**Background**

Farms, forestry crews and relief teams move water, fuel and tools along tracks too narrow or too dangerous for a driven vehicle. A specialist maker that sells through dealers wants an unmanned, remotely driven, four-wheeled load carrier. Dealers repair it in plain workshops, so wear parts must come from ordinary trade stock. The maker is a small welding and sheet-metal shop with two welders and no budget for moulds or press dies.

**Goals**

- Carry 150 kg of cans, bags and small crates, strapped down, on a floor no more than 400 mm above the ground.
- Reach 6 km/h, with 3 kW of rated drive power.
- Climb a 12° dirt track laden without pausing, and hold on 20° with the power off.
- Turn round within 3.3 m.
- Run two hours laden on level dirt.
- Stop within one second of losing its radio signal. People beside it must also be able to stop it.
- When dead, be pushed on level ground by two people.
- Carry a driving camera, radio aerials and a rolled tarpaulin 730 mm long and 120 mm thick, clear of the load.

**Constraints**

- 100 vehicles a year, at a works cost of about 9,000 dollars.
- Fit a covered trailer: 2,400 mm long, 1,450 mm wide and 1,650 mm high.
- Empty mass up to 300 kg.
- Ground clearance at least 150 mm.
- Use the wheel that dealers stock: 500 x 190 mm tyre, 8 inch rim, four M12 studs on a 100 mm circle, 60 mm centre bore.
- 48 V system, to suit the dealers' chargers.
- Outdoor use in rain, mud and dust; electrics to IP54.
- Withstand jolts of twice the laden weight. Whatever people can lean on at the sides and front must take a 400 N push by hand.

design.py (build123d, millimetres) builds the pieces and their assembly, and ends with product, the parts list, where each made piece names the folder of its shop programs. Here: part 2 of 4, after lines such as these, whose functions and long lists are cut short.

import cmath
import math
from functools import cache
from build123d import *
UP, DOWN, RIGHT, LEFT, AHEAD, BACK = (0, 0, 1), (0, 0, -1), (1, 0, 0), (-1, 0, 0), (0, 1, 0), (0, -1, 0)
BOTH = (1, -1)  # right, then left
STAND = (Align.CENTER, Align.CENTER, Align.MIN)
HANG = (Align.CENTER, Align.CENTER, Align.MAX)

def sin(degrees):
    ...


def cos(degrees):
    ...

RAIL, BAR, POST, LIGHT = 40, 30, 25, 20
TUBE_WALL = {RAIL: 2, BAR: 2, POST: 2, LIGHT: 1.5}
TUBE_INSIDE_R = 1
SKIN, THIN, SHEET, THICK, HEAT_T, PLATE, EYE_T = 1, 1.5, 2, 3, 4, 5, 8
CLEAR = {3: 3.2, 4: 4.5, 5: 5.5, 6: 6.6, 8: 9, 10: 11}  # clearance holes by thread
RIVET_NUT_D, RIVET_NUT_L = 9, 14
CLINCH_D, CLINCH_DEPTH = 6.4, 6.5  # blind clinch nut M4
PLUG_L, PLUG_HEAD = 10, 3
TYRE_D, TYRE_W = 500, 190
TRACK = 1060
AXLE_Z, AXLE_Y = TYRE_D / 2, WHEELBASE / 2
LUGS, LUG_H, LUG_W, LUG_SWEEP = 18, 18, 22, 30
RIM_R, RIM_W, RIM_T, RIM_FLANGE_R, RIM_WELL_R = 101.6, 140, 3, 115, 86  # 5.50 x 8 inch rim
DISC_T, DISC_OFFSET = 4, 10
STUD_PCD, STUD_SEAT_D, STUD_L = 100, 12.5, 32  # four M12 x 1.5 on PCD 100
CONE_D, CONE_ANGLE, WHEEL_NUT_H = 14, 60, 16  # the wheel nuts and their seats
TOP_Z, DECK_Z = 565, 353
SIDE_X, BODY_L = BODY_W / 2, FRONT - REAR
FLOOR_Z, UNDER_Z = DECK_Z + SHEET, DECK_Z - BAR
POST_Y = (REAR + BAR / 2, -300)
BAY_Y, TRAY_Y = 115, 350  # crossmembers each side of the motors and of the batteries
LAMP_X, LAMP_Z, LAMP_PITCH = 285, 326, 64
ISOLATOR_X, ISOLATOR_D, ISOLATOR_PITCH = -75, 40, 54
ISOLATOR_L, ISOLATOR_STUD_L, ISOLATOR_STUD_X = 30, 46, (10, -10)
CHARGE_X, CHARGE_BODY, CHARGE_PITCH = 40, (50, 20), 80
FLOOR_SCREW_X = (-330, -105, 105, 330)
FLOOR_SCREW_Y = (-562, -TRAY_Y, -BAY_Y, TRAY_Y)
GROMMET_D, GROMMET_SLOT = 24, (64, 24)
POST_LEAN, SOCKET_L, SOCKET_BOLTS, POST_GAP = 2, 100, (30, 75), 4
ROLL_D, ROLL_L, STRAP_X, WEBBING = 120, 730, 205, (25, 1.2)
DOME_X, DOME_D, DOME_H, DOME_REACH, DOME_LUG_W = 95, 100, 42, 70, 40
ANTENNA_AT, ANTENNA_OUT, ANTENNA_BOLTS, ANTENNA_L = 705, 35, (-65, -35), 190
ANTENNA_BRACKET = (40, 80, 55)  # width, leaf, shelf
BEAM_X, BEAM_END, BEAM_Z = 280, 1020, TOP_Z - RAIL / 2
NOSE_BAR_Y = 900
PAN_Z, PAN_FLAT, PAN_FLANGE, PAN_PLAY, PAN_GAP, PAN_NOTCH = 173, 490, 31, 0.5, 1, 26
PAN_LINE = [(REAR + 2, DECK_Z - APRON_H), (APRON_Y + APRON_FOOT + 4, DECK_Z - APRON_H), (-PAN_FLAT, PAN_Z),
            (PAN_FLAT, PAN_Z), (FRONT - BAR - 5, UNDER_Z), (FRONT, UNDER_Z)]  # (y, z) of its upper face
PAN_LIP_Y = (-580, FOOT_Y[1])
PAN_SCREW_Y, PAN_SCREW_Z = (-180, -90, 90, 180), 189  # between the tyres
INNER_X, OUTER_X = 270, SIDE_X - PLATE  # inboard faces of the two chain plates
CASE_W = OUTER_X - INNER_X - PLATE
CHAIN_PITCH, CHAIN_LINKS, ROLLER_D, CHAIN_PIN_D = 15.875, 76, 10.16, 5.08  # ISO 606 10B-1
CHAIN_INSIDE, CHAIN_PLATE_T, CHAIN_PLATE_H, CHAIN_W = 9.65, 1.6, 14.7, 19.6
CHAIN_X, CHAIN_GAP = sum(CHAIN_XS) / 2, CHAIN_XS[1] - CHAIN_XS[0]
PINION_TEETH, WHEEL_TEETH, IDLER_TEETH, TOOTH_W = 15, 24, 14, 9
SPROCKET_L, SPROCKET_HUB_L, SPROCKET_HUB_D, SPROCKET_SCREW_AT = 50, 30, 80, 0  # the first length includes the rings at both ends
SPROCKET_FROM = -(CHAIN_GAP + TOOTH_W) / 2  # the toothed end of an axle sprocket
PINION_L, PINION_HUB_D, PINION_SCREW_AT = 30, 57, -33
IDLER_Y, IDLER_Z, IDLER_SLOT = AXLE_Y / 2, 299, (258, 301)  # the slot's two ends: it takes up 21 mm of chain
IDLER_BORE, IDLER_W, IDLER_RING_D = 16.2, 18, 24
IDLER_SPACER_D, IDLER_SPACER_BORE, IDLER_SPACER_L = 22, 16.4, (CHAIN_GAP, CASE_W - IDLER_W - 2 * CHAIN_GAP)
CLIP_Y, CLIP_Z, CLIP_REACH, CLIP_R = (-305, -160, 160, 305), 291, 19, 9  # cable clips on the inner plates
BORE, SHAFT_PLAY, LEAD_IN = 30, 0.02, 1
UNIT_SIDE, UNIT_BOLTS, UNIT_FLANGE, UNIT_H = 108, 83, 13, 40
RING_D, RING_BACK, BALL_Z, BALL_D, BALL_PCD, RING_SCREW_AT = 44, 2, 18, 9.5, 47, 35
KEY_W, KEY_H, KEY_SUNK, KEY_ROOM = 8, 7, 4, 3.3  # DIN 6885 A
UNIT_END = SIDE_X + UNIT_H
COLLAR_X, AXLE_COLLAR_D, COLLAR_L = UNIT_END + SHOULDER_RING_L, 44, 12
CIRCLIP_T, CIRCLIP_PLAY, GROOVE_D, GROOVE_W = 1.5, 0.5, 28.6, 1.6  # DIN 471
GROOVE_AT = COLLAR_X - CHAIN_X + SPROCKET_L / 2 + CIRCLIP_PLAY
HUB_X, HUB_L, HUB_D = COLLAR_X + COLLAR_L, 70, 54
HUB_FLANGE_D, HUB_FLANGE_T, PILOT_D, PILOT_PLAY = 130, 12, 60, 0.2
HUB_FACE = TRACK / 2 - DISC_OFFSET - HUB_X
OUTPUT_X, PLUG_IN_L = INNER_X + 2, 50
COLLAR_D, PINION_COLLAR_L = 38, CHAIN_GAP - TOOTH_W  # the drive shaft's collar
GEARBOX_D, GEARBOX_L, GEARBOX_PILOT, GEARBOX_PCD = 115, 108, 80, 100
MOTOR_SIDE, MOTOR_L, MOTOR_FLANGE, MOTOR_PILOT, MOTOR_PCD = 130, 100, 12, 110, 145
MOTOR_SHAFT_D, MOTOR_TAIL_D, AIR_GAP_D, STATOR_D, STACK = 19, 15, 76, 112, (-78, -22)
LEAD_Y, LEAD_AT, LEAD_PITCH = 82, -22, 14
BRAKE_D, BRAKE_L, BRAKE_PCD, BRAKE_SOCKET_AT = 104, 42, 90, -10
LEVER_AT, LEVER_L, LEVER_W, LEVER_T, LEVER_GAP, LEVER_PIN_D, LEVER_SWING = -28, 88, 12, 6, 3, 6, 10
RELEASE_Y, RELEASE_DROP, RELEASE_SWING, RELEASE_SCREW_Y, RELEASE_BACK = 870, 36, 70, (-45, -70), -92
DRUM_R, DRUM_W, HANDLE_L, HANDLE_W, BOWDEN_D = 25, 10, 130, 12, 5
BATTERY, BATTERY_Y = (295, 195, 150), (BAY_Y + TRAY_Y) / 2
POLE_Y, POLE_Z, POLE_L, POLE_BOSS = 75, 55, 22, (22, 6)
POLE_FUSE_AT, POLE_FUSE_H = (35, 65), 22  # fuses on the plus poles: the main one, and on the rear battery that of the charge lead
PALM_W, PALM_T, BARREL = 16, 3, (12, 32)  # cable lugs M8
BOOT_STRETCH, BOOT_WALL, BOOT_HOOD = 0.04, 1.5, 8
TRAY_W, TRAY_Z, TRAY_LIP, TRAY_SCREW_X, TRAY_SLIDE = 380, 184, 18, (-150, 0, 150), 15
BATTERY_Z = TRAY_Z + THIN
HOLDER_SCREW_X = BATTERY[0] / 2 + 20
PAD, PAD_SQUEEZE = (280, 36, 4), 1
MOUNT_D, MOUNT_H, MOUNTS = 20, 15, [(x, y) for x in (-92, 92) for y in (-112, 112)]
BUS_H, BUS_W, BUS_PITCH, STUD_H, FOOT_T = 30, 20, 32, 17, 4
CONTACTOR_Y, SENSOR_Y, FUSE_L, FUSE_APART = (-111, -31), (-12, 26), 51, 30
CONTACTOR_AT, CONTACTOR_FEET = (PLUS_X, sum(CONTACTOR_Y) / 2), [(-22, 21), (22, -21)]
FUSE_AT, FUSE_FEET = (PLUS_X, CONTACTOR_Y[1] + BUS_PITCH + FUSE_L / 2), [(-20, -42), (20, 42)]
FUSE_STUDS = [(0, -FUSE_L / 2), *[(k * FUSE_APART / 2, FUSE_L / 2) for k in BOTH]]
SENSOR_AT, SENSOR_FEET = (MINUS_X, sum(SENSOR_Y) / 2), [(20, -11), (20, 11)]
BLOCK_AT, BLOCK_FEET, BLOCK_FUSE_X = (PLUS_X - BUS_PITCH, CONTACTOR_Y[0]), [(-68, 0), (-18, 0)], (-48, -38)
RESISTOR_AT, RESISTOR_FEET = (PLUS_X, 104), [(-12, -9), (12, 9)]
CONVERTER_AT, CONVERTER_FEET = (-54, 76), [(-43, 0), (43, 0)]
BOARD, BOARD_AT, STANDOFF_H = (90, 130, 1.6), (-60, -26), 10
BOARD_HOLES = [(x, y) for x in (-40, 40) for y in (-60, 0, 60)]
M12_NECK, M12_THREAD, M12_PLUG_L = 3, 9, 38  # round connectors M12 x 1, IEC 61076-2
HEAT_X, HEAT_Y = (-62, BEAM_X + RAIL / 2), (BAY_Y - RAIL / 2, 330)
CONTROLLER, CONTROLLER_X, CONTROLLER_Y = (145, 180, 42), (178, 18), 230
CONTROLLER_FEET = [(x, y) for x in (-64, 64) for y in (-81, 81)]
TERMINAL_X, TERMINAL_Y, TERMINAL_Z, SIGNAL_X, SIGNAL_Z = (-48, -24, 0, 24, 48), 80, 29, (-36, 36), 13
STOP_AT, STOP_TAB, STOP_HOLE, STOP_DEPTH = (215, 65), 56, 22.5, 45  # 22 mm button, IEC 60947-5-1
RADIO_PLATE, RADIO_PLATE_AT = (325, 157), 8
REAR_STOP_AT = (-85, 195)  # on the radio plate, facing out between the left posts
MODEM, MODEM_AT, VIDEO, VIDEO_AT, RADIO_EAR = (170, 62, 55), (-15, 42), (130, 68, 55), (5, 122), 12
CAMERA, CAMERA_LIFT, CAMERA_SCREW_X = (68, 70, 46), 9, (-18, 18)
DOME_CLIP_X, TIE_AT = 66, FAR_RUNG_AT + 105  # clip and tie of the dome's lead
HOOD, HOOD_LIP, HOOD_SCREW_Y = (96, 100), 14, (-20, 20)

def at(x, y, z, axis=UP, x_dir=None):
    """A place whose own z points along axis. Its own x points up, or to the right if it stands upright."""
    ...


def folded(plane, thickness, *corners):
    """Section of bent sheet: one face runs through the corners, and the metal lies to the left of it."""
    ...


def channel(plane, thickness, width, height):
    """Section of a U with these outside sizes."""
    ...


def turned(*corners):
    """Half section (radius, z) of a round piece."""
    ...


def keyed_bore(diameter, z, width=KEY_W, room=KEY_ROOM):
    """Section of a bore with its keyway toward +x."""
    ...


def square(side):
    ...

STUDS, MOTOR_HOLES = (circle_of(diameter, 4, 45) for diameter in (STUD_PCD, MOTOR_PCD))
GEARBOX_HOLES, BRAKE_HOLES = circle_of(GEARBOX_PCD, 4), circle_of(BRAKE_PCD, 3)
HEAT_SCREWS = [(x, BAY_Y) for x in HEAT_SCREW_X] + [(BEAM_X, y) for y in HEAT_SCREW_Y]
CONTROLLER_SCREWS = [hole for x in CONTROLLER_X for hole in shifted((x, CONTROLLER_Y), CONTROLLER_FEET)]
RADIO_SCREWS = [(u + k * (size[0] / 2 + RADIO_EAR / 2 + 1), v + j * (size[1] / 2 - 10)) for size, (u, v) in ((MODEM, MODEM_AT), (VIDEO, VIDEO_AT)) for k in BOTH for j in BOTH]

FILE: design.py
def make_control_board():
    """The bare board: its parts and sockets are placed on it when it is made."""
    with BuildPart() as board:
        with BuildSketch():
            Rectangle(*BOARD[:2])
            with Locations(*BOARD_HOLES):
                Circle(CLEAR[3] / 2, mode=Mode.SUBTRACT)
        extrude(amount=BOARD[2])
    return board.part


def make_heat_plate():
    with BuildPart() as plate:
        with BuildSketch() as outline:
            with Locations((sum(HEAT_X) / 2, sum(HEAT_Y) / 2)):
                Rectangle(HEAT_X[1] - HEAT_X[0], HEAT_Y[1] - HEAT_Y[0])
            with Locations((STOP_AT[0], STOP_AT[1] - STOP_TAB / 2)):
                Rectangle(STOP_TAB, 2 * STOP_TAB, align=(Align.CENTER, Align.MIN))
            fillet(outline.vertices(), 8)
            for diameter, holes in ((CLEAR[8], HEAT_SCREWS), (CLEAR[5], CONTROLLER_SCREWS), (STOP_HOLE, [STOP_AT])):
                with Locations(*holes):
                    Circle(diameter / 2, mode=Mode.SUBTRACT)
        extrude(amount=HEAT_T)
    return plate.part


def make_radio_plate():
    """Own x points forward from midway between the posts, own y up from the top rail."""
    with BuildPart() as plate:
        with BuildSketch():
            with Locations((0, RADIO_PLATE_AT)):
                RectangleRounded(*RADIO_PLATE, 8, align=(Align.CENTER, Align.MIN))
            with Locations((REAR_STOP_AT[0], REAR_STOP_AT[1] + STOP_TAB / 2)):
                RectangleRounded(STOP_TAB, 2 * STOP_TAB, 8, align=(Align.CENTER, Align.MAX))
            with Locations(REAR_STOP_AT):
                Circle(STOP_HOLE / 2, mode=Mode.SUBTRACT)
            with Locations(*[(y - sum(POST_Y) / 2, z) for y in POST_Y for z in SOCKET_BOLTS]):
                Circle(CLEAR[10] / 2, mode=Mode.SUBTRACT)
            with Locations(*RADIO_SCREWS):
                Circle(CLEAR[5] / 2, mode=Mode.SUBTRACT)
        extrude(amount=SHEET)
    return plate.part


def make_antenna_bracket():
    """The leaf lies on the post, from the shelf along own +x."""
    width, leaf, shelf = ANTENNA_BRACKET
    with BuildPart() as bracket:
        extrude(folded(Plane.XZ, PLATE, (0, shelf), (0, 0), (leaf, 0)), width / 2, both=True)
        with Locations(*[(-z, 0) for z in ANTENNA_BOLTS]):
            Hole(CLEAR[6] / 2)
        with Locations(at(0, 0, ANTENNA_OUT, LEFT)):
            Hole(16.5 / 2, PLATE)
    return bracket.part


def make_camera_bracket():
    with BuildPart() as bracket:
        extrude(channel(Plane.XZ, SHEET, CAMERA[0] + 2 * SHEET, CAMERA_LIFT + CAMERA[2] / 2 + 12), RAIL / 2, both=True)
        with Locations(*[(x, 0) for x in CAMERA_SCREW_X]):
            Hole(CLEAR[6] / 2)
        with Locations(at(0, 0, CAMERA_LIFT + CAMERA[2] / 2, RIGHT)):
            Hole(CLEAR[4] / 2)
    return bracket.part


def make_camera_hood():
    with BuildPart() as hood:
        extrude(folded(Plane.XZ, SHEET, (-HOOD[0] / 2, -HOOD_LIP), (-HOOD[0] / 2, 0), (HOOD[0] / 2, 0), (HOOD[0] / 2, -HOOD_LIP)), HOOD[1] / 2, both=True)
        with Locations(*[(0, y) for y in HOOD_SCREW_Y]):
            Hole(CLEAR[4] / 2)
    return hood.part


# ---------------------------------------------------------------- bought: wheels and chain drive

def mirrored(half):
    """A whole section (radius, z) from its half at +z."""
    return [*half, *[(r, -z) for r, z in half[::-1]]]


def make_tyre():
    r, w, bead = TYRE_D / 2, TYRE_W / 2, RIM_W / 2
    crown = r - LUG_H
    outside = [(RIM_R, bead), (RIM_FLANGE_R + 3, bead), (150, w - 3), (crown - 12, w - 3), (crown, 0.4 * w)]
    inside = [(RIM_R, bead - 14), (RIM_FLANGE_R + 8, bead - 10), (154, w - 10), (crown - 20, w - 10), (crown - 9, 0.4 * w)]
    root = [(r - 12, w), (crown - 38, w), (crown - 44, w - 6), (crown - 30, w - 7), (crown - 16, w - 18), (crown - 5, 0.4 * w)]
    with BuildPart() as tread:  # the ring from which the lugs are cut
        with BuildSketch(Plane.XZ):
            with BuildLine():
                Polyline(*mirrored(root))
                ThreePointArc(root[0], (r, 0), (root[0][0], -w))
            make_face()
        revolve()
    with BuildPart() as tyre:
        for k in range(2 * LUGS):  # left and right hand in turn
            hand, turn = BOTH[k % 2], k * 180 / LUGS
            with BuildSketch(Plane((0.7 * r * cos(turn), 0.7 * r * sin(turn), 0), UP, (cos(turn), sin(turn), 0))):
                with Locations(Rot(0, 0, -hand * LUG_SWEEP) * Pos(hand * (0.75 * w - LUG_W / 2), 0)):
                    Rectangle(1.5 * w, LUG_W)
        extrude(amount=0.4 * r)
        add(tread.part, mode=Mode.INTERSECT)
        with BuildSketch(Plane.XZ) as carcass:
            Polygon(*mirrored(outside), *mirrored(inside)[::-1], align=None)
            for corner, radius in ((outside[2], 60), (outside[3], 26), (inside[2], 52), (inside[3], 18)):
                fillet([carcass.vertices().sort_by_distance((corner[0], k * corner[1], 0))[0] for k in BOTH], radius)
        revolve()
    return tyre.part


def cone_radius(z):
    """Of a wheel nut's seat, so far from the back of the rim's disc."""
    return CONE_D / 2 + z * math.tan(math.radians(CONE_ANGLE / 2))


def make_rim():
    bead, t = RIM_W / 2, RIM_T
    outside = [(RIM_FLANGE_R, bead + 2 * t), (RIM_FLANGE_R, bead), (RIM_R, bead), (RIM_R, bead - 25), (RIM_WELL_R, bead - 38)]
    inside = [(RIM_FLANGE_R - t, bead + 2 * t), (RIM_FLANGE_R - t, bead + t), (RIM_R - t, bead + t), (RIM_R - t, bead - 24), (RIM_WELL_R - t, bead - 37)]
    with BuildPart() as rim:
        revolve(turned(*mirrored(outside), *mirrored(inside)[::-1]))
        with BuildSketch(Plane.XY.offset(-DISC_OFFSET)):
            Circle(RIM_WELL_R - t / 2)
            Circle(PILOT_D / 2, mode=Mode.SUBTRACT)
            with PolarLocations(RIM_WELL_R - 13, 4):
                SlotOverall(34, 11, rotation=90, mode=Mode.SUBTRACT)
        extrude(amount=DISC_T)
        with Locations(*[(x, y, -DISC_OFFSET) for x, y in STUDS]):
            Cone(cone_radius(0), cone_radius(DISC_T), DISC_T, align=STAND, mode=Mode.SUBTRACT)
        with Locations(Pos(RIM_R - 9, 0, bead - 31) * Rot(0, -35, 0)):  # valve
            Cylinder(4, 32, align=STAND)
    return rim.part


def make_wheel_stud():
    with BuildPart() as stud:
        revolve(turned((0, -4), (10, -4), (10, 0), (STUD_SEAT_D / 2, 0), (STUD_SEAT_D / 2, HUB_FLANGE_T - 1), (6, HUB_FLANGE_T - 1), (6, STUD_L - 1), (5, STUD_L), (0, STUD_L)))
    return stud.part


def make_wheel_nut():
    """The origin lies level with the back of the rim's disc."""
    with BuildPart() as nut:
        revolve(turned((0, 1), (cone_radius(1), 1), (cone_radius(DISC_T), DISC_T), (cone_radius(DISC_T), DISC_T + 1), (0, DISC_T + 1)))
        extrude(hexagon(HEX_AF[12], DISC_T + 1), WHEEL_NUT_H - DISC_T - 1)
        Hole(12 / 2)
    return nut.part


def pitch_radius(teeth):
    return CHAIN_PITCH / 2 / sin(180 / teeth)


@cache
def chain_pins():
    """The pins of a rear chain, as complex numbers: round the pinion at 0, under the idler and round the axle sprocket. The real axis points down."""
    wheels = [(0j, pitch_radius(PINION_TEETH), PINION_TEETH / math.tau),  # middle, radius (negative from outside), links a radian
              (complex(AXLE_Z - IDLER_Z, -IDLER_Y), -pitch_radius(IDLER_TEETH), IDLER_TEETH / math.tau),
              (complex(0, -AXLE_Y), pitch_radius(WHEEL_TEETH), WHEEL_TEETH / math.tau)]
    onward = wheels[1:] + wheels[:1]
    ways = [cmath.phase(b - a) - math.asin((rb - ra) / abs(b - a)) for (a, ra, _), (b, rb, _) in zip(wheels, onward)]
    stretches = []  # links in the stretch, and the place at a share of it
    for k, ((a, ra, rate), (b, rb, _)) in enumerate(zip(wheels, onward)):
        wrap = math.copysign(math.copysign(1, ra) * (ways[k] - ways[k - 1]) % math.tau, ra)
        leaves, meets = a - 1j * cmath.rect(ra, ways[k]), b - 1j * cmath.rect(rb, ways[k])
        stretches.append((abs(wrap) * rate, lambda f, a=a, ra=ra, start=ways[k - 1], wrap=wrap: a - 1j * cmath.rect(ra, start + f * wrap)))
        stretches.append((abs(meets - leaves) / CHAIN_PITCH, lambda f, p=leaves, q=meets: p + f * (q - p)))
    total, pins = sum(links for links, _ in stretches), []
    first = 1 - (ways[-1] - math.pi / 2) * wheels[0][2]
    for n in range(CHAIN_LINKS):
        along = (first + n * total / CHAIN_LINKS) % total
        for links, place in stretches:
            if along <= links:
                pins.append(place(along / links))
                break
            along -= links
    return pins


def make_chain():
    pins = chain_pins()
    links = [Pos((a + b).real / 2, (a + b).imag / 2) * Rot(0, 0, math.degrees(cmath.phase(b - a))) for a, b in zip(pins, pins[1:] + pins[:1])]
    with BuildPart() as chain:
        for outer in (0, 1):
            middle = CHAIN_INSIDE / 2 + (outer + 0.5) * CHAIN_PLATE_T
            with BuildSketch(Plane.XY.offset(middle - CHAIN_PLATE_T / 2), Plane.XY.offset(-middle - CHAIN_PLATE_T / 2)):
                with Locations(*links[outer::2]):
                    SlotCenterToCenter(CHAIN_PITCH, CHAIN_PLATE_H - outer)
            extrude(amount=CHAIN_PLATE_T)
        with Locations(*[(p.real, p.imag) for p in pins]):
            Cylinder(ROLLER_D / 2, CHAIN_INSIDE)
            Cylinder(CHAIN_PIN_D / 2, CHAIN_W)
    return chain.part


def toothed(teeth, middle):
    """Section of the sprocket that stands at this place in a chain, with its gaps on the chain's rollers."""
    r, seat = pitch_radius(teeth), ROLLER_D / 2 + 0.05
    seated = min(chain_pins(), key=lambda pin: abs(abs(pin - middle) - r))
    with BuildSketch() as section:
        Circle(r + 0.4 * ROLLER_D)
        with PolarLocations(r, teeth, math.degrees(cmath.phase(seated - middle))):
            Circle(seat, mode=Mode.SUBTRACT)
            Polygon((-seat / 2, -seat * cos(30)), (ROLLER_D / 2, -ROLLER_D * 0.86), (ROLLER_D / 2, ROLLER_D * 0.86), (-seat / 2, seat * cos(30)), align=None, mode=Mode.SUBTRACT)
    return section.sketch


def sprocket(teeth, middle, hub_d, hub_from, hub_l, screw_at):
    """The origin lies midway between the two chains."""
    with BuildPart() as wheel:
        extrude(Plane.XY.offset(-(CHAIN_GAP + TOOTH_W) / 2) * toothed(teeth, middle), TOOTH_W)
        with Locations((0, 0, hub_from)):
            Cylinder(hub_d / 2, hub_l, align=STAND)
        with Locations(at(0, 0, hub_from, DOWN), at(0, 0, hub_from + hub_l)):
            CounterSinkHole(BORE / 2, BORE / 2 + LEAD_IN, counter_sink_angle=90)
        extrude(keyed_bore(BORE, hub_from), hub_l, mode=Mode.SUBTRACT)
        with Locations(at(hub_d / 2, 0, screw_at, RIGHT)):
            Hole(8 / 2, hub_d / 2)
    return wheel.part


def make_axle_sprocket():
    return sprocket(WHEEL_TEETH, -1j * AXLE_Y, SPROCKET_HUB_D, SPROCKET_FROM, SPROCKET_HUB_L, SPROCKET_SCREW_AT)


def make_drive_sprocket():
    return sprocket(PINION_TEETH, 0, PINION_HUB_D, -PINION_COLLAR_L / 2 - PINION_L, PINION_L, PINION_SCREW_AT)


def make_idler_sprocket():
    """With the outer ring and the seals of its bearing."""
    with BuildPart() as wheel:
        extrude(toothed(IDLER_TEETH, complex(AXLE_Z - IDLER_Z, -IDLER_Y)), TOOTH_W / 2, both=True)
        Cylinder(20, 12)
        Hole(IDLER_RING_D / 2 + 0.05)
        Cylinder(17.55, 6.1, mode=Mode.SUBTRACT)
    return wheel.part


def make_idler_inner_ring():
    """Its balls are one rib."""
    with BuildPart() as ring:
        Cylinder(IDLER_RING_D / 2, IDLER_W)
        Cylinder(17.5, 6)
        Hole(IDLER_BORE / 2)
    return ring.part


def make_circlip():
    with BuildPart() as clip:
        with BuildSketch():
            with Locations((-1, 0)):
                Circle(GROOVE_D / 2 + 2.5)
            with Locations((GROOVE_D / 2 + 1.5, 0)):
                RectangleRounded(7, 13, 2)
            Circle(GROOVE_D / 2, mode=Mode.SUBTRACT)
            Rectangle(BORE, 3, align=(Align.MIN, Align.CENTER), mode=Mode.SUBTRACT)
            with Locations(*[(GROOVE_D / 2 + 2.3, k * 4) for k in BOTH]):
                Circle(1, mode=Mode.SUBTRACT)
        extrude(amount=CIRCLIP_T)
    return clip.part


def make_bearing_housing():
    """The cast flange of a UCF206 with its outer ring and seals."""
    with BuildPart() as housing:
        with BuildSketch():
            RectangleRounded(UNIT_SIDE, UNIT_SIDE, (UNIT_SIDE - UNIT_BOLTS) / 2)
            with Locations(*square(UNIT_BOLTS)):
                Circle(12 / 2, mode=Mode.SUBTRACT)
        extrude(amount=UNIT_FLANGE)
        revolve(turned((0, UNIT_FLANGE), (42, UNIT_FLANGE), (39, 31), (31, 31), (31, 27), (0, 27)))
        revolve(turned((0, 0), (31, 0), (31, 9), (RING_D / 2 + 0.05, 9), (RING_D / 2 + 0.05, 12), (BALL_PCD / 2 + BALL_D / 2 + 0.05, 12),
                       (BALL_PCD / 2 + BALL_D / 2 + 0.05, 24), (RING_D / 2 + 0.05, 24), (RING_D / 2 + 0.05, 27), (0, 27)), mode=Mode.SUBTRACT)
    return housing.part


def make_bearing_inner_ring():
    """With its balls, and with the hole for one of its two set screws."""
    with BuildPart() as ring:
        revolve(turned((BORE / 2, RING_BACK), (RING_D / 2, RING_BACK), (RING_D / 2, UNIT_H), (BORE / 2, UNIT_H)))
        with Locations((0, 0, BALL_Z)), PolarLocations(BALL_PCD / 2, 9, 20):
            Sphere(BALL_D / 2, rotation=(0, 90, 0))
        with Locations(at(RING_D / 2, 0, RING_SCREW_AT, RIGHT)):
            Hole(6 / 2, RING_D / 2)
    return ring.part


def make_key(length):
    with BuildPart() as key:
        with BuildSketch():
            SlotOverall(length, KEY_W)
        extrude(amount=KEY_H)
    return key.part


# ---------------------------------------------------------------- bought: gear motors

def make_gearbox_housing():
    with BuildPart() as housing:
        with BuildSketch(Plane.XY.offset(-GEARBOX_L)):
            RectangleRounded(MOTOR_SIDE, MOTOR_SIDE, 12)
        extrude(amount=20)
        Cylinder(GEARBOX_D / 2, GEARBOX_L, align=HANG)
        Cylinder(GEARBOX_PILOT / 2, PLATE - 1, align=STAND)
        revolve(turned((0, PLATE), (25.05, PLATE), (25.05, -30), (48, -30), (48, -84), (20.05, -84), (20.05, 4 - GEARBOX_L),
                       (MOTOR_PILOT / 2 + 0.02, 4 - GEARBOX_L), (MOTOR_PILOT / 2 + 0.02, -GEARBOX_L), (0, -GEARBOX_L)), mode=Mode.SUBTRACT)
        with Locations(*GEARBOX_HOLES):
            Hole(10 / 2, 17)
        with Locations(*[(x, y, -GEARBOX_L) for x, y in MOTOR_HOLES]):
            Hole(8 / 2, 16)
    return housing.part


def make_gearbox_output():
    face = OUTPUT_X - INNER_X
    with BuildPart() as output:
        revolve(turned((0, face), (25, face), (25, -30.05), (44, -30.05), (44, -56), (0, -56)))
        extrude(keyed_bore(BORE, face), -PLUG_IN_L, mode=Mode.SUBTRACT)
        with Locations((0, 0, face)):
            CounterSinkHole(BORE / 2, BORE / 2 + LEAD_IN, PLUG_IN_L, 90)
    return output.part


def make_gearbox_input():
    with BuildPart() as sun:
        revolve(turned((0, -56.1), (24, -56.1), (24, -83.95), (20, -83.95), (20, 4 - GEARBOX_L), (0, 4 - GEARBOX_L)))
        extrude(keyed_bore(MOTOR_SHAFT_D, -GEARBOX_L, 6, 2.8), 37, mode=Mode.SUBTRACT)
    return sun.part


def make_motor_housing():
    with BuildPart() as housing:
        with BuildSketch():
            RectangleRounded(MOTOR_SIDE, MOTOR_SIDE, 12)
            with Locations(*MOTOR_HOLES):
                Circle(CLEAR[8] / 2, mode=Mode.SUBTRACT)
        extrude(amount=-MOTOR_FLANGE)
        with BuildSketch():  # finned barrel
            Circle(STATOR_D / 2 + 3)
            with PolarLocations(STATOR_D / 2 + 4, 20):
                Rectangle(8, 4)
        extrude(amount=-MOTOR_L)
        Cylinder(MOTOR_PILOT / 2, 3, align=STAND)
        with Locations((0, LEAD_Y - 7, LEAD_AT)):  # terminal box
            Box(5 * LEAD_PITCH, 40, 50, align=HANG)
        with Locations((0, LEAD_Y, LEAD_AT)):  # socket of encoder and thermistor
            Cylinder(12 / 2, M12_NECK + M12_THREAD, align=STAND)
        revolve(turned((0, 3), (12.55, 3), (12.55, -12), (STATOR_D / 2, -12), (STATOR_D / 2, 12 - MOTOR_L), (12.55, 12 - MOTOR_L), (12.55, -MOTOR_L), (0, -MOTOR_L)), mode=Mode.SUBTRACT)
        with Locations(*[(x, y, -MOTOR_L) for x, y in BRAKE_HOLES]):
            Hole(5 / 2, 10)
    return housing.part


def make_motor_stator():
    with BuildPart() as stator:
        with BuildSketch(Plane.XY.offset(STACK[0])):
            Circle(STATOR_D / 2)
            Circle(AIR_GAP_D / 2 + 0.5, mode=Mode.SUBTRACT)
            with PolarLocations(AIR_GAP_D / 2 + 4, 12):
                Rectangle(12, 3, mode=Mode.SUBTRACT)
        extrude(amount=STACK[1] - STACK[0])
        for z, way in zip(STACK, (-1, 1)):  # end windings
            revolve(turned((AIR_GAP_D / 2 + 3, z), (STATOR_D / 2 - 4, z), (STATOR_D / 2 - 6, z + 8 * way), (AIR_GAP_D / 2 + 5, z + 8 * way)))
    return stator.part


def make_motor_rotor():
    with BuildPart() as rotor:
        revolve(turned((0, 34), (MOTOR_SHAFT_D / 2 - 0.01, 34), (MOTOR_SHAFT_D / 2 - 0.01, 0), (12.5, 0), (12.5, -12.05), (16, -12.05), (16, 12.05 - MOTOR_L), (12.5, 12.05 - MOTOR_L),
                       (12.5, -MOTOR_L), (MOTOR_TAIL_D / 2 - 0.01, -MOTOR_L), (MOTOR_TAIL_D / 2 - 0.01, -MOTOR_L - 24), (0, -MOTOR_L - 24)))
        with BuildSketch(Plane.XY.offset(STACK[0])):  # eight magnets
            Circle(AIR_GAP_D / 2)
            with PolarLocations(AIR_GAP_D / 2, 8):
                Rectangle(8, 3, mode=Mode.SUBTRACT)
        extrude(amount=STACK[1] - STACK[0])
        with Locations((MOTOR_SHAFT_D / 2 - 0.5, 0, 19)):  # keys
            Box(6, 6, 25)
        with Locations((MOTOR_TAIL_D / 2 - 0.5, 0, -MOTOR_L - 12)):
            Box(5, 5, 18)
    return rotor.part


def make_brake_body():
    with BuildPart() as brake:
        revolve(turned((38, 0), (BRAKE_D / 2, 0), (BRAKE_D / 2, -16), (BRAKE_D / 2 - 1, -16), (BRAKE_D / 2 - 1, -17), (BRAKE_D / 2, -17), (BRAKE_D / 2, -BRAKE_L), (0, -BRAKE_L),
                       (0, -30), (12.05, -30), (12.05, -9), (38, -9)))
        with Locations(at(0, BRAKE_D / 2 + M12_NECK + M12_THREAD, BRAKE_SOCKET_AT, AHEAD)):
            Cylinder(12 / 2, 2 * M12_NECK + M12_THREAD, align=HANG)
        with Locations(*[at(0, k * BRAKE_D / 2, LEVER_AT, (0, k, 0)) for k in BOTH]):
            Hole(LEVER_PIN_D / 2 + 0.05, LEVER_PIN_D + 0.1)
        with Locations(*BRAKE_HOLES):
            Hole(CLEAR[5] / 2)
    return brake.part


def make_brake_lever():
    """A yoke over the brake, whose pins draw the armature back against its springs. Own x points down."""
    inside = BRAKE_D / 2 + LEVER_GAP
    with BuildPart() as lever:
        with BuildSketch():
            Circle(inside + LEVER_T)
            Rectangle(BRAKE_D, 2 * BRAKE_D, align=(Align.MIN, Align.CENTER), mode=Mode.SUBTRACT)
            Circle(inside, mode=Mode.SUBTRACT)
        extrude(amount=LEVER_W / 2, both=True)
        with Locations(*[at(0, k * (inside + LEVER_T), 0, (0, k, 0)) for k in BOTH]):
            Cylinder(LEVER_W / 2, LEVER_T, align=HANG)
            Cylinder(LEVER_PIN_D / 2, LEVER_T + LEVER_GAP + LEVER_PIN_D, align=HANG)
        with BuildSketch():
            with Locations((-(inside + LEVER_T + LEVER_L) / 2, 0)):
                SlotCenterToCenter(LEVER_L - inside - LEVER_T, LEVER_W - 1)
            with Locations((-LEVER_L, 0)):
                Circle(BOWDEN_D / 2, mode=Mode.SUBTRACT)
        extrude(amount=LEVER_T / 2, both=True)
    return lever.part


def make_release_housing():
    """With its ratchet and its switch. The origin lies on the handle's axis."""
    with BuildPart() as housing:
        with Locations((0, RELEASE_BACK, RELEASE_DROP)):
            Box(BAR, DRUM_R + PLATE - RELEASE_BACK, FOOT_T, align=(Align.CENTER, Align.MIN, Align.MAX))
            Box(BAR, HANDLE_W, DRUM_R, align=(Align.CENTER, Align.MIN, Align.MAX))
        with BuildSketch(Plane.YZ):
            Circle(DRUM_R + PLATE)
            Rectangle(2 * (DRUM_R + PLATE), RELEASE_DROP, align=(Align.CENTER, Align.MIN))
        extrude(amount=DRUM_W / 2 + LEVER_T, both=True)
        with BuildSketch(Plane.YZ):  # the handle's window
            Circle(DRUM_R + 0.2)
            with PolarLocations(0, 7, 0, -RELEASE_SWING, endpoint=True):
                Rectangle(2 * DRUM_R, HANDLE_W, align=(Align.MIN, Align.CENTER))
        extrude(amount=DRUM_W / 2 + 0.1, both=True, mode=Mode.SUBTRACT)
        with Locations(at(0, 0, 0, RIGHT)):
            Hole(8.1 / 2)
        with Locations(at(0, RELEASE_BACK, DRUM_R, BACK)):
            Hole(BOWDEN_D / 2, -RELEASE_BACK)
        with Locations(*[(0, y) for y in RELEASE_SCREW_Y]):
            Hole(CLEAR[6] / 2)
    return housing.part


def make_release_handle():
    with BuildPart() as handle:
        with BuildSketch(Plane.YZ):
            Circle(DRUM_R)
            Rectangle(HANDLE_L, HANDLE_W, align=(Align.MIN, Align.CENTER))
        extrude(amount=DRUM_W / 2, both=True)
        with Locations(at(0, 0, 0, RIGHT)):
            Cylinder(8 / 2, DRUM_W + 2 * LEVER_T)
        with Locations(at(0, HANDLE_L, 0, AHEAD)):
            Cylinder(10, 80, align=HANG)
        with Locations(at(0, 0, DRUM_R, AHEAD)):  # seat of the wire
            Hole(BOWDEN_D / 2)
    return handle.part


def make_brake_disc():
    with BuildPart() as disc:
        revolve(turned((0, -0.05), (37, -0.05), (37, -8.95), (12, -8.95), (12, -22), (0, -22)))
        extrude(keyed_bore(MOTOR_TAIL_D, 0, 5, 2.3), -22, mode=Mode.SUBTRACT)
    return disc.part


# ---------------------------------------------------------------- bought: electrics and fittings

def make_battery():
    with BuildPart() as battery:
        Box(*BATTERY, align=STAND)
        fillet(battery.edges(), 5)
        with Locations(*[at(BATTERY[0] / 2, k * POLE_Y, POLE_Z, RIGHT) for k in BOTH]):
            Cylinder(POLE_BOSS[0] / 2, POLE_BOSS[1], align=STAND)
            Cylinder(8 / 2, POLE_L, align=STAND)
    return battery.part


def make_pole_fuse(count):
    """An insulated bar that is clamped on a battery's pole, with a stud behind each of its fuses."""
    places = [(x, 0) for x in POLE_FUSE_AT[:count]]
    with BuildPart() as fuse:
        with BuildSketch():
            with Locations((places[-1][0] / 2, 0)):
                SlotCenterToCenter(places[-1][0], PALM_W)
        extrude(amount=PALM_T)
        Hole(CLEAR[8] / 2)
        with Locations(*places):
            Cylinder(POLE_BOSS[0] / 2, POLE_FUSE_H, align=STAND)
            Cylinder(8 / 2, POLE_FUSE_H + POLE_L - POLE_BOSS[1], align=STAND)
    return fuse.part


def make_cable_lug(cable_d):
    """Its barrel, in heat-shrink sleeve, points along own x."""
    with BuildPart() as lug:
        with BuildSketch():
            Circle(PALM_W / 2)
            Rectangle(BARREL[0] + PALM_T, PALM_W, align=(Align.MIN, Align.CENTER))
            Circle(CLEAR[8] / 2, mode=Mode.SUBTRACT)
        extrude(amount=PALM_T)
        with Locations(at(BARREL[0], 0, cable_d / 2 + 1.5, RIGHT)):
            Cylinder(cable_d / 2 + 1, BARREL[1] - BARREL[0], align=STAND)
    return lug.part


def boot(seat, depth, ways):
    """A rubber cap over live studs, with a hood over each lug."""
    bore, height = (1 - BOOT_STRETCH) * seat, depth - 3
    with BuildPart() as cap:
        for more, mode in ((BOOT_WALL, Mode.ADD), (0, Mode.SUBTRACT)):
            Cylinder(bore / 2 + more, depth + more, align=STAND, mode=mode)
            with Locations(*[Rot(0, 0, way) for way in ways]):
                Box(seat / 2 + BOOT_HOOD, PALM_W + 0.4 + 2 * more, height + more, align=(Align.MIN, Align.CENTER, Align.MIN), mode=mode)
    return cap.part


def make_battery_boot():
    return boot(POLE_BOSS[0], POLE_L + 1, [0])


def make_isolator_boot():
    return boot(ISOLATOR_D, ISOLATOR_STUD_L + 1 - ISOLATOR_L / 2, [0, 180])


def footed(size, feet):
    """Foot of a part that is screwed to the panel."""
    with BuildSketch() as foot:
        RectangleRounded(*size, 4)
        with Locations(*feet):
            Circle(CLEAR[4] / 2, mode=Mode.SUBTRACT)
    return foot.sketch


def studs_apart(ends):
    return [(0, k * (ends[1] - ends[0]) / 2, BUS_H) for k in BOTH]


def make_main_fuse():
    """One fuse for each motor controller, on a common stud."""
    with BuildPart() as fuse:
        extrude(footed((FUSE_APART + 24, 94), FUSE_FEET), FOOT_T)
        Box(FUSE_APART + 24, FUSE_L + 22, BUS_H, align=STAND)
        with GridLocations(FUSE_APART, 0, 2, 1):
            Box(18, 26, BUS_H + 9, align=STAND)
        with Locations(*[(x, y, BUS_H) for x, y in FUSE_STUDS]):
            Cylinder(8 / 2, STUD_H, align=STAND)
    return fuse.part

def make_contactor():
    with BuildPart() as contactor:
        extrude(footed((56, 54), CONTACTOR_FEET), FOOT_T)
        Cylinder(23, 66, align=STAND)
        fillet(contactor.edges().sort_by(Axis.Z)[-1], 4)
        Box(22, CONTACTOR_Y[1] - CONTACTOR_Y[0] + 20, BUS_H, align=STAND)
        with Locations(*studs_apart(CONTACTOR_Y)):
            Cylinder(8 / 2, STUD_H, align=STAND)
    return contactor.part


def make_current_sensor():
    with BuildPart() as sensor:
        with BuildSketch():
            with Locations((10, 0)):
                RectangleRounded(32, 34, 4)
            with Locations(*SENSOR_FEET):
                Circle(CLEAR[4] / 2, mode=Mode.SUBTRACT)
        extrude(amount=FOOT_T)
        Box(22, SENSOR_Y[1] - SENSOR_Y[0] + 20, BUS_H, align=STAND)
        Box(22, 14, BUS_H + 8, align=STAND)
        with Locations(*studs_apart(SENSOR_Y)):
            Cylinder(8 / 2, STUD_H, align=STAND)
    return sensor.part


def make_fuse_block():
    """The origin lies under its stud."""
    middle = sum(BLOCK_FUSE_X) / 2
    with BuildPart() as block:
        with BuildSketch():
            with Locations((BUS_W / 2, 0)):
                RectangleRounded(84, 24, 4, align=(Align.MAX, Align.CENTER))
            with Locations(*BLOCK_FEET):
                Circle(CLEAR[4] / 2, mode=Mode.SUBTRACT)
        extrude(amount=FOOT_T)
        Box(BUS_W, BUS_W, BUS_H, align=STAND)
        Cylinder(8 / 2, BUS_H + STUD_H, align=STAND)
        with Locations((middle, 0)):
            Box(36, 24, 22, align=STAND)
        with Locations(*[(x, 0) for x in BLOCK_FUSE_X]):
            Box(5, 19, 32, align=STAND)
    return block.part


def make_precharge_resistor():
    with BuildPart() as resistor:
        extrude(footed((34, 28), RESISTOR_FEET), FOOT_T)
        Box(14, 28, 15, align=STAND)
    return resistor.part


def make_converter():
    with BuildPart() as converter:
        extrude(footed((98, 20), CONVERTER_FEET), FOOT_T)
        Box(74, 56, 24, align=STAND)
        with GridLocations(10, 0, 8, 1):
            Box(3, 56, 32, align=STAND)
    return converter.part


def make_busbar_insulator():
    with BuildPart() as insulator:
        with BuildSketch():
            RegularPolygon(11, 6)
        extrude(amount=BUS_H)
        Cylinder(8 / 2, BUS_H + STUD_H, align=STAND)
        Cylinder(6 / 2, 6, align=HANG)
    return insulator.part


def make_rubber_mount():
    with BuildPart() as mount:
        Cylinder(MOUNT_D / 2, MOUNT_H, align=STAND)
        Cylinder(6 / 2, 14, align=HANG)
        with Locations((0, 0, MOUNT_H)):
            Hole(6 / 2, 8)
    return mount.part


def make_board_standoff():
    with BuildPart() as standoff:
        with BuildSketch():
            RegularPolygon(5.5 / 2, 6, major_radius=False)
        extrude(amount=STANDOFF_H)
        Cylinder(3 / 2, 6, align=HANG)
        with Locations((0, 0, STANDOFF_H)):
            Hole(3 / 2, 6)
    return standoff.part


def make_motor_controller():
    width, length, height = CONTROLLER
    with BuildPart() as controller:
        with BuildSketch():
            RectangleRounded(width, length, 6)
            with Locations(*CONTROLLER_FEET):
                Circle(CLEAR[5] / 2, mode=Mode.SUBTRACT)
        extrude(amount=5)
        Box(width, 134, height, align=STAND)
        fillet(controller.edges().group_by(Axis.Z)[-1], 4)
        with Locations((0, 0, height)), GridLocations(12, 0, 11, 1):  # cooling grooves
            Box(5, 110, 4, align=HANG, mode=Mode.SUBTRACT)
        for diameter, places, z in ((12, TERMINAL_X, TERMINAL_Z), (11, SIGNAL_X, SIGNAL_Z)):
            with Locations(*[at(x, TERMINAL_Y, z, AHEAD) for x in places]):
                Cylinder(diameter / 2, 15, align=HANG)
    return controller.part


def make_stop_button():
    with BuildPart() as button:
        revolve(turned((0, -STOP_DEPTH), (10.5, -STOP_DEPTH), (10.5, -16), (11, -16), (11, 0), (15, 0), (15, 8), (9, 10), (9, 18), (20, 19), (20, 25), (14, 31), (0, 33)))
    return button.part


def make_button_nut():
    with BuildPart() as nut:
        with BuildSketch():
            RegularPolygon(15.5, 8)
            Circle(22 / 2, mode=Mode.SUBTRACT)
        extrude(amount=7)
    return nut.part


def apron_flange(width, height, pitch):
    with BuildSketch() as flange:
        RectangleRounded(width, height, 8)
        with GridLocations(pitch, 0, 2, 1):
            Circle(CLEAR[5] / 2, mode=Mode.SUBTRACT)
    return flange.sketch


def make_isolator():
    with BuildPart() as isolator:
        extrude(apron_flange(ISOLATOR_PITCH + 14, ISOLATOR_D + 8, ISOLATOR_PITCH), FOOT_T)
        Cylinder(ISOLATOR_D / 2, ISOLATOR_L, align=HANG)
        with Locations(*[(x, 0) for x in ISOLATOR_STUD_X]):
            Cylinder(8 / 2, ISOLATOR_STUD_L, align=HANG)
        Cylinder(17, 20, align=STAND)
        with BuildSketch(Plane.XY.offset(20)):
            SlotOverall(42, 12)
        extrude(amount=14)
    return isolator.part


def make_charge_socket():
    with BuildPart() as socket:
        extrude(apron_flange(CHARGE_PITCH + 16, 38, CHARGE_PITCH), FOOT_T)
        for width, height, depth in ((*CHARGE_BODY, -36), (CHARGE_BODY[0] + 14, CHARGE_BODY[1] + 12, 32)):  # body, dust cap
            with BuildSketch():
                RectangleRounded(width, height, 4)
            extrude(amount=depth)
        fillet(socket.edges().group_by(Axis.Z)[-1], 3)
    return socket.part


def make_tail_lamp():
    with BuildPart() as lamp:
        extrude(apron_flange(LAMP_PITCH + 14, 26, LAMP_PITCH), FOOT_T)
        with BuildSketch():
            RectangleRounded(LAMP_PITCH - 14, 24, 6)
        extrude(amount=14)
        fillet(lamp.edges().group_by(Axis.Z)[-1], 4)
        Cylinder(4, 8, align=HANG)
    return lamp.part


def radio_case(size):
    length, height, depth = size
    with BuildPart() as case:
        with BuildSketch():
            RectangleRounded(length + 2 * RADIO_EAR + 2, height, 5)
            with GridLocations(length + RADIO_EAR + 2, height - 20, 2, 2):
                Circle(CLEAR[5] / 2, mode=Mode.SUBTRACT)
        extrude(amount=FOOT_T)
        Box(*size, align=STAND)
        fillet(case.edges().group_by(Axis.Z)[-1], 4)
        with Locations((0, 0, depth)), GridLocations(0, 10, 1, 5):
            Box(length - 24, 4, 3, align=HANG, mode=Mode.SUBTRACT)
        with Locations(*[at(0, 0, z, RIGHT) for z in (20, 40)]):  # sockets in both ends
            Cylinder(6, length + 16)
    return case.part


def make_radio_modem():
    return radio_case(MODEM)


def make_video_transmitter():
    return radio_case(VIDEO)


def make_video_antenna():
    with BuildPart() as antenna:
        revolve(turned((0, -18), (8, -18), (8, 0), (12, 0), (12, 10), (3, 14), (3, 45), (9, 48), (9, 88), (6, 92), (0, 92)))
    return antenna.part


def make_antenna():
    with BuildPart() as antenna:
        revolve(turned((0, -18), (8, -18), (8, 0), (19, 0), (22, 4), (22, 62), (17, 70), (17, ANTENNA_L), (0, ANTENNA_L)))
        fillet(antenna.edges().filter_by(GeomType.CIRCLE).sort_by(Axis.Z)[-1], 10)
    return antenna.part


def make_antenna_dome():
    with BuildPart() as dome:
        with BuildSketch(Plane.XZ):
            with BuildLine():
                Polyline((0, DOME_H), (0, -12), (3, -12), (3, 0), (DOME_D / 2, 0), (DOME_D / 2, 8))
                TangentArc((0, DOME_H), (DOME_D / 2, 8), tangent=(1, 0))
            make_face()
        revolve()
    return dome.part


def make_camera():
    width, length, height = CAMERA
    with BuildPart() as camera:
        Box(*CAMERA)
        fillet(camera.edges().filter_by(Axis.Y), 6)
        with Locations(at(0, length / 2, 0, AHEAD)):
            Cylinder(17, 10, align=STAND)
        with Locations(at(0, length / 2 + 10, 0, AHEAD)):
            Hole(12, 3)
        with Locations(at(0, -length / 2, 0, BACK)):
            Cylinder(6, 10, align=STAND)
        with Locations(*[at(s * width / 2, 0, 0, (s, 0, 0)) for s in BOTH], *[at(0, y, height / 2) for y in HOOD_SCREW_Y]):
            Hole(4 / 2, 10)
    return camera.part


def make_tarpaulin_roll():
    with BuildPart() as roll:
        Cylinder(ROLL_D / 2, ROLL_L)
        fillet(roll.edges().filter_by(GeomType.CIRCLE), 6)
        with BuildSketch(Plane.XY.offset(ROLL_L / 2), Plane.XY.offset(-ROLL_L / 2)):  # its turns show at the ends
            for radius in (48, 36, 24, 12):
                Circle(radius + 1)
                Circle(radius - 1, mode=Mode.SUBTRACT)
        extrude(amount=4, both=True, mode=Mode.SUBTRACT)
    return roll.part


def make_roll_strap():
    """Round the roll, whose axis is its own, and the roof's head tube below it. Own x points up."""
    width, thickness = WEBBING
    corner = TUBE_INSIDE_R + TUBE_WALL[LIGHT]
    x, y = corner - ROLL_D / 2 - LIGHT, LIGHT / 2 - corner
    lean = math.degrees(math.atan2(y, x) - math.acos((ROLL_D / 2 - corner) / math.hypot(x, y)))
    with BuildPart() as strap:
        with BuildSketch():
            for more, mode in ((thickness, Mode.ADD), (0, Mode.SUBTRACT)):
                big, small = ROLL_D / 2 + more, corner + more
                with BuildLine():
                    ThreePointArc((big * cos(lean), big * sin(lean)), (big, 0), (big * cos(lean), -big * sin(lean)))
                    Line((x - small, y), (x - small, -y))
                    for k in BOTH:
                        touch = (x + small * cos(lean), k * (y + small * sin(lean)))
                        Line((big * cos(lean), k * big * sin(lean)), touch)
                        TangentArc((x - small, k * y), touch, tangent=(0, k))
                make_face(mode=mode)
        extrude(amount=width / 2, both=True)
    return strap.part


def make_grommet(slot=None, diameter=GROMMET_D, wall=SHEET):
    with BuildPart() as grommet:
        for z, height, more, mode in ((-2, 2, 1, Mode.ADD), (0, wall, 0, Mode.ADD), (wall, 2, 3, Mode.ADD), (-2, wall + 4, -3, Mode.SUBTRACT)):
            with BuildSketch(Plane.XY.offset(z)):
                SlotOverall(slot[0] + 2 * more, slot[1] + 2 * more) if slot else Circle(diameter / 2 + more)
            extrude(amount=height, mode=mode)
    return grommet.part


def make_cable_clip():
    with BuildPart() as clip:
        with BuildSketch(Plane.XZ):
            with Locations((CLIP_REACH, CLIP_R)):
                Circle(CLIP_R)
            with Locations((-8, 0)):
                Rectangle(CLIP_REACH + 8, 2, align=(Align.MIN, Align.MIN))
            with Locations((CLIP_REACH, CLIP_R)):
                Circle(CLIP_R - 1.5, mode=Mode.SUBTRACT)
        extrude(amount=7, both=True)
        Hole(CLEAR[6] / 2)
    return clip.part


def make_cable_tie(side, lead):
    """Round a tube and the lead on its +x side; its head is left off."""
    corner = TUBE_INSIDE_R + TUBE_WALL[side]
    with BuildPart() as tie:
        with BuildSketch():
            with Locations((lead / 2, 0)):
                RectangleRounded(side + lead + 2, side + 2, corner + 1)
                RectangleRounded(side + lead, side, corner, mode=Mode.SUBTRACT)
        extrude(amount=2.4, both=True)
    return tie.part


def make_tube_plug(side):
    wall = TUBE_WALL[side]
    with BuildPart() as plug:
        with BuildSketch():
            RectangleRounded(side, side, TUBE_INSIDE_R + wall)
        extrude(amount=PLUG_HEAD)
        chamfer(plug.edges().group_by(Axis.Z)[-1], 1)
        with BuildSketch():
            RectangleRounded(side - 2 * wall, side - 2 * wall, TUBE_INSIDE_R)
            Rectangle(side - 4 * wall, side - 4 * wall, mode=Mode.SUBTRACT)
        extrude(amount=-PLUG_L)
    return plug.part


# ---------------------------------------------------------------- standard parts

SOCKET_AF = {3: 2.5, 4: 3, 5: 4, 6: 5, 8: 6, 10: 8}
HEX_AF = {5: 8, 6: 10, 8: 13, 10: 16, 12: 19, 16: 24, 20: 30}


def hexagon(across_flats, z=0.0):
    with BuildSketch(Plane.XY.offset(z)) as section:
        RegularPolygon(across_flats / 2, 6, major_radius=False)
    return section.sketch


def shank(d, length):
    return [(0, -length), (d / 2 - d / 12, -length), (d / 2, d / 12 - length), (d / 2, 0)]


@cache
def make_hex_bolt(d, length):
    with BuildPart() as bolt:
        revolve(turned(*shank(d, length), (0, 0)))
        extrude(hexagon(HEX_AF[d]), {8: 5.3, 10: 6.4}[d])
    return bolt.part


@cache
def make_cap_screw(d, length):
    r = {5: 8.5, 8: 13, 10: 16}[d] / 2
    with BuildPart() as screw:
        revolve(turned(*shank(d, length), (r, 0), (r, 0.9 * d), (r - d / 10, d), (0, d)))
        extrude(hexagon(SOCKET_AF[d], d), -0.55 * d, mode=Mode.SUBTRACT)
    return screw.part


@cache
def make_button_screw(d, length):
    r, height, socket = {3: (2.85, 1.65, 2), 4: (3.8, 2.2, 2.5), 5: (4.75, 2.75, 3), 6: (5.25, 3.3, 4)}[d]
    with BuildPart() as screw:
        revolve(turned(*shank(d, length), (r, 0), (r, 0.15 * height), (0.9 * r, 0.4 * height), (0.7 * r, 0.75 * height), (0.45 * r, height), (0, height)))
        extrude(hexagon(socket, height), -0.6 * height, mode=Mode.SUBTRACT)
    return screw.part


@cache
def make_flange_screw():
    """ISO 7380-2 M6 x 16, for holes that are wide to take the scatter of the welded frame."""
    with BuildPart() as screw:
        revolve(turned(*shank(6, 16), (6.8, 0), (6.8, 1.2), (5, 1.2), (4, 2.5), (2.6, 3.3), (0, 3.3)))
        extrude(hexagon(4, 3.3), -2, mode=Mode.SUBTRACT)
    return screw.part


@cache
def make_set_screw(d, length):
    with BuildPart() as screw:
        revolve(turned(*shank(d, length), (0, 0)))
        extrude(hexagon(d / 2), -0.4 * length, mode=Mode.SUBTRACT)
    return screw.part


@cache
def make_nut(d, height, collar=0.0):
    with BuildPart() as nut:
        extrude(hexagon(HEX_AF[d]), height)
        if collar:
            revolve(turned((0, height), (0.47 * HEX_AF[d], height), (0.4 * HEX_AF[d], height + collar), (0, height + collar)))
        Hole(d / 2)
    return nut.part


def make_lock_nut(d):
    return make_nut(d, *{5: (4.7, 1.5), 6: (5.2, 1.8), 8: (6.8, 2.4), 10: (8.4, 3), 20: (15, 5)}[d])


WASHER = {8: (8.4, 16, 1.6), 10: (10.5, 20, 2), 20: (21, 37, 3)}  # ISO 7089


@cache
def make_washer(d):
    bore, outside, thickness = WASHER[d]
    with BuildPart() as washer:
        Cylinder(outside / 2, thickness, align=STAND)
        Hole(bore / 2)
    return washer.part


def make_rivet_nut():
    with BuildPart() as nut:
        Cylinder(RIVET_NUT_D / 2, RIVET_NUT_L, align=HANG)
        Hole(6 / 2)
    return nut.part


def make_clinch_nut():
    with BuildPart() as nut:
        revolve(turned((2, -1.4), (CLINCH_D / 2, -1.4), (CLINCH_D / 2, 0), (4.4, 0), (4.4, 8), (0, 8), (0, CLINCH_DEPTH), (2, CLINCH_DEPTH)))
    return nut.part


GLAND_D, GLAND_FLATS, GLAND_HEX, GLAND_H, GLAND_TAIL, GLAND_BORE = 16, 19, 3.5, 25, 8, 10
GLAND_NUT_T = 4
GLAND_SEAL_T, GLAND_SEAT = 1.2, 1  # the washer's thickness, free and squeezed


def make_gland_seal():
    with BuildPart() as seal:
        Cylinder(GLAND_FLATS / 2, GLAND_SEAL_T, align=HANG)
        Hole(GLAND_D / 2)
    return seal.part


def make_gland():
    neck, cap = 0.4 * GLAND_FLATS, 0.56 * GLAND_FLATS
    with BuildPart() as gland:
        revolve(turned((0, -GLAND_TAIL), (GLAND_D / 2, -GLAND_TAIL), (GLAND_D / 2, 0), (neck, 0), (neck, 5.5), (cap, 5.5), (cap, GLAND_H - 5), (neck, GLAND_H), (0, GLAND_H)))
        extrude(hexagon(GLAND_FLATS), GLAND_HEX)
        Hole(GLAND_BORE / 2)
    return gland.part


def make_panel_socket():
    with BuildPart() as socket:
        Cylinder(GLAND_D / 2, GLAND_TAIL, align=HANG)
        extrude(hexagon(GLAND_FLATS), GLAND_HEX)
        Cylinder(12 / 2, GLAND_HEX + M12_NECK + M12_THREAD, align=STAND)
    return socket.part


def make_cable_plug():
    with BuildPart() as plug:
        revolve(turned((6, 0), (7.5, 0), (7.5, 12), (6.5, 12), (6.5, 26), (4, M12_PLUG_L), (0, M12_PLUG_L), (0, M12_THREAD), (6, M12_THREAD)))
    return plug.part


# ---------------------------------------------------------------- helpers of the product's lists

def copies(name, *numbers):
    """Names of copies: copies("Pin", 1, 3) gives Pin-1 and Pin-3."""
    return [f"{name}-{n}" for n in numbers]


def every(name, places):
    return copies(name, *range(1, len(places) + 1))


def joined(how, name, *others):
    """Joins each copy of a piece, in turn, to one or more others."""
    return [[f"{name}-{n}", other, how] for n, some in enumerate(others, 1) for other in ([some] if isinstance(some, str) else some)]


def put(way, *names, travel=300):
    return {"put": list(names), "from": list(way), "travel": travel}


def put_by(names, *moves):
    return {"put": names, "path": [list(move) for move in moves]}


def fit(name, places, travel=30, numbers=None):
    """Steps that bring small parts in along their own z, those of one direction together."""
    ways = {}
    for n in numbers or range(1, len(places) + 1):
        ways.setdefault(tuple(round(v, 4) + 0.0 for v in places[n - 1].z_axis.direction), []).append(f"{name}-{n}")
    return [{"put": names, "from": list(way), "travel": travel} for way, names in ways.items()]


def spot(place, x=0.0, y=0.0, z=0.0):
    return (place * Pos(x, y, z)).position


def cable(d, finish, *corners):
    """A cable on the frame along these corners, each rounded to a little over three diameters."""
    points = [Vector(corner) for corner in corners]
    ways = [(b - a).normalized() for a, b in zip(points, points[1:])]
    through = [(points[0], ways[0])]
    for point, before, after in zip(points[1:], ways, ways[1:]):
        if (turn := before.get_angle(after)) > 0.5:
            radius = 3.2 * d
            reach, middle = radius * sin(turn / 2) / cos(turn / 2), radius / cos(turn / 2) - radius
            through += [(point - before * reach, before), (point + (after - before).normalized() * middle, (before + after).normalized()), (point + after * reach, after)]
    through.append((points[-1], ways[-1]))
    return {"d": d, "finish": finish, "through": [["frame", [round(v, 2) for v in p], [round(v, 4) for v in way]] for p, way in through]}


def jumper(d, finish, start, end, z):
    """A lead inside the white box: up, across at the height z, and down."""
    return cable(d, finish, start, (start.X, start.Y, z), (end.X, end.Y, z), end)


def made(material, finish, *names):
    return {name: {"folder": name.lower().replace(" ", "_"), "material": material, "finish": finish} for name in names}


def bought(what, finish, grams, material=None, threads=None):
    return {"bought": what, "finish": finish, "grams": grams, **({"material": material} if material else {}), **({"threads": threads} if threads else {})}


FASTENER = "zinc flake steel"


def standard(what, *names):
    return {name: {"bought": what, "finish": FASTENER} for name in names}


def thread(male, d, start, end, pitch=None):
    return {"male": male, "d": d, "pitch": pitch or {3: 0.5, 4: 0.7, 5: 0.8, 6: 1, 8: 1.25, 10: 1.5}[d], "from": list(start), "to": list(end)}


def tapped(d, holes, z0, z1):
    return [thread(False, d, (x, y, z0), (x, y, z1)) for x, y in holes]


def socket_thread(place):
    return thread(True, 12, spot(place, z=M12_NECK), spot(place, z=M12_NECK + M12_THREAD), 1)


def terminal_studs(places, z=BUS_H, length=STUD_H):
    return [thread(True, 8, (x, y, z), (x, y, z + length)) for x, y, *_ in places]


if __name__ == "__main__":
    TURN_OVER = Rot(180, 0, 0)
    CORNERS, SIDES = ("right rear", "right front", "left front", "left rear"), ("right", "left")

    # Drive: the left side is the right one turned about the upright axis. Corners: right rear, right front, left front, left rear.
    sides = [Location(), Rot(0, 0, 180)]

    def on_shafts(x, ys=(0,), way=RIGHT):
        return [side * at(x, y, AXLE_Z, way, DOWN) for side in sides for y in ys]

    axle_ys = (-AXLE_Y, AXLE_Y)
    axles, hubs, drive_shafts = on_shafts(COLLAR_X, axle_ys), on_shafts(HUB_X, axle_ys), on_shafts(CHAIN_X)
    bearings = on_shafts(SIDE_X, axle_ys) + on_shafts(INNER_X, axle_ys, LEFT) + on_shafts(SIDE_X)
    bearing_bolts = [b * Pos(x, y, UNIT_FLANGE) for b in bearings for x, y in square(UNIT_BOLTS)]
    bearing_nuts = [b * Pos(0, 0, -UNIT_FLANGE - PLATE) * TURN_OVER for b in bearing_bolts]
    ring_screws = [b * at(BORE / 2 + 6, 0, RING_SCREW_AT, RIGHT) for b in bearings]
    chains = [middle * flip for middle in drive_shafts for flip in (Location(), TURN_OVER)]
    axle_sprockets = [c * Pos(0, -AXLE_Y, 0) for c in chains]
    key_top = BORE / 2 - KEY_SUNK + KEY_H
    sprocket_screws = [s * at(key_top + 10, 0, SPROCKET_SCREW_AT, RIGHT) for s in axle_sprockets]
    pinion_screws = [c * at(key_top + 10, 0, PINION_SCREW_AT, RIGHT) for c in chains]

    def keys(shafts, z):
        return [s * at(BORE / 2 - KEY_SUNK, 0, z, RIGHT) for s in shafts]

    spacers, circlips = on_shafts(CHAIN_X + SPROCKET_L / 2, axle_ys), [a * Pos(0, 0, -GROOVE_AT - CIRCLIP_T) for a in axles]
    shoulder_rings = on_shafts(UNIT_END, axle_ys)
    axle_washers = on_shafts(HUB_X + HUB_L, axle_ys)
    axle_nuts = [w * Pos(0, 0, WASHER[20][2]) for w in axle_washers]
    studs = [h * Pos(x, y, HUB_FACE - HUB_FLANGE_T) for h in hubs for x, y in STUDS]
    wheel_nuts = [s * Pos(0, 0, HUB_FLANGE_T) for s in studs]
    rims = on_shafts(TRACK / 2, axle_ys)
    tyres = [at(*rim.position, RIGHT, DOWN) for rim in rims]  # all chevrons point the same way
    gearboxes, rotors = on_shafts(INNER_X), on_shafts(INNER_X - GEARBOX_L)
    motors = [rotors[0], rotors[1] * Rot(0, 0, 180)]  # both terminal boxes face forward
    brakes = [m * Pos(0, 0, -MOTOR_L) for m in motors]
    gearbox_screws = [g * Pos(x, y, PLATE) for g in gearboxes for x, y in GEARBOX_HOLES]
    motor_screws = [m * Pos(x, y, -MOTOR_FLANGE) * TURN_OVER for m in motors for x, y in MOTOR_HOLES]
    brake_screws = [b * Pos(x, y, -BRAKE_L) * TURN_OVER for b in brakes for x, y in BRAKE_HOLES]
    idlers = [side * at(INNER_X + PLATE, k * IDLER_Y, IDLER_Z, RIGHT) for side in sides for k in (-1, 1)]
    idler_wheels = [c * Pos(AXLE_Z - IDLER_Z, -IDLER_Y, -CHAIN_GAP / 2) for c in chains]
    short_spacers = [i * Pos(0, 0, z) for n, i in enumerate(idlers) for z in (0, IDLER_SPACER_L[0] + IDLER_W * (n % 2 == 0))]
    long_spacers = [i * Pos(0, 0, CASE_W - IDLER_SPACER_L[1]) for i in idlers]
    idler_washers = [i * end for i in idlers for end in (Pos(0, 0, CASE_W + PLATE), Pos(0, 0, -PLATE) * TURN_OVER)]
    idler_bolts = [w * Pos(0, 0, WASHER[10][2]) for w in idler_washers]
    levers = [r * Pos(0, 0, LEVER_AT - MOTOR_L) for r in rotors]
    release = Pos(-BEAM_X, RELEASE_Y, TOP_Z - RAIL - RELEASE_DROP)
    release_screws = [release * at(0, y, RELEASE_DROP - FOOT_T, DOWN) for y in RELEASE_SCREW_Y]
    lip_screws = [at(x, y, z - THICK, DOWN) for y, (_, z) in zip(PAN_LIP_Y, (PAN_LINE[0], PAN_LINE[-1])) for x in FLOOR_SCREW_X]
    pan_screws = lip_screws + [at(s * (SIDE_X + PAN_PLAY + THICK), y, PAN_SCREW_Z, (s, 0, 0)) for s in BOTH for y in PAN_SCREW_Y]

    # Batteries
    batteries = [Pos(0, k * BATTERY_Y, BATTERY_Z) for k in (-1, 1)]
    holders = [b * Pos(0, 0, BATTERY[2] + PAD[2] - PAD_SQUEEZE) for b in batteries]
    holder_screws = [at(s * HOLDER_SCREW_X, k * BATTERY_Y, TRAY_Z, DOWN) for k in (-1, 1) for s in BOTH]
    holder_nuts = [s * Pos(0, 0, -2 * THIN) * TURN_OVER for s in holder_screws]
    trays, cross_ys = [b * Pos(0, 0, -THIN) for b in batteries], (-TRAY_Y, -BAY_Y, BAY_Y, TRAY_Y)
    tray_screws = [at(x, y, UNDER_Z - THIN, DOWN) for y in cross_ys for x in TRAY_SCREW_X]
    # Poles: rear plus, rear minus, front plus, front minus
    poles = [b * at(BATTERY[0] / 2, k * POLE_Y, POLE_Z, RIGHT, way) for b in batteries for k, way in ((-1, AHEAD), (1, UP))]
    rear_fuse, rear_minus, front_fuse, front_minus = (p * Pos(0, 0, POLE_BOSS[1]) for p in poles)
    fuse_seats = [f * Pos(x, 0, POLE_FUSE_H) * Rot(0, 0, 90) for f, count in ((rear_fuse, 2), (front_fuse, 1)) for x in POLE_FUSE_AT[:count]]
    boots = poles + [seat * Pos(0, 0, -POLE_BOSS[1]) for seat in fuse_seats]

    # Floor, fenders and frames
    floor_clips = [at(s * FLOOR_SCREW_X[-1], y, FLOOR_Z, UP, (s, 0, 0)) for s, ys in ((1, FLOOR_SCREW_Y[1:3]), (-1, FLOOR_SCREW_Y[2:])) for y in ys]
    plate_clips = [at(s * INNER_X, y, CLIP_Z, (-s, 0, 0)) for s, ys in ((1, CLIP_Y), (-1, CLIP_Y[2:])) for y in ys]
    nose_clip = Pos(DOME_CLIP_X, NOSE_BAR_Y, TOP_Z)
    clips, clip_screws = [*floor_clips, *plate_clips, nose_clip], [c * Pos(0, 0, 2) for c in plate_clips]
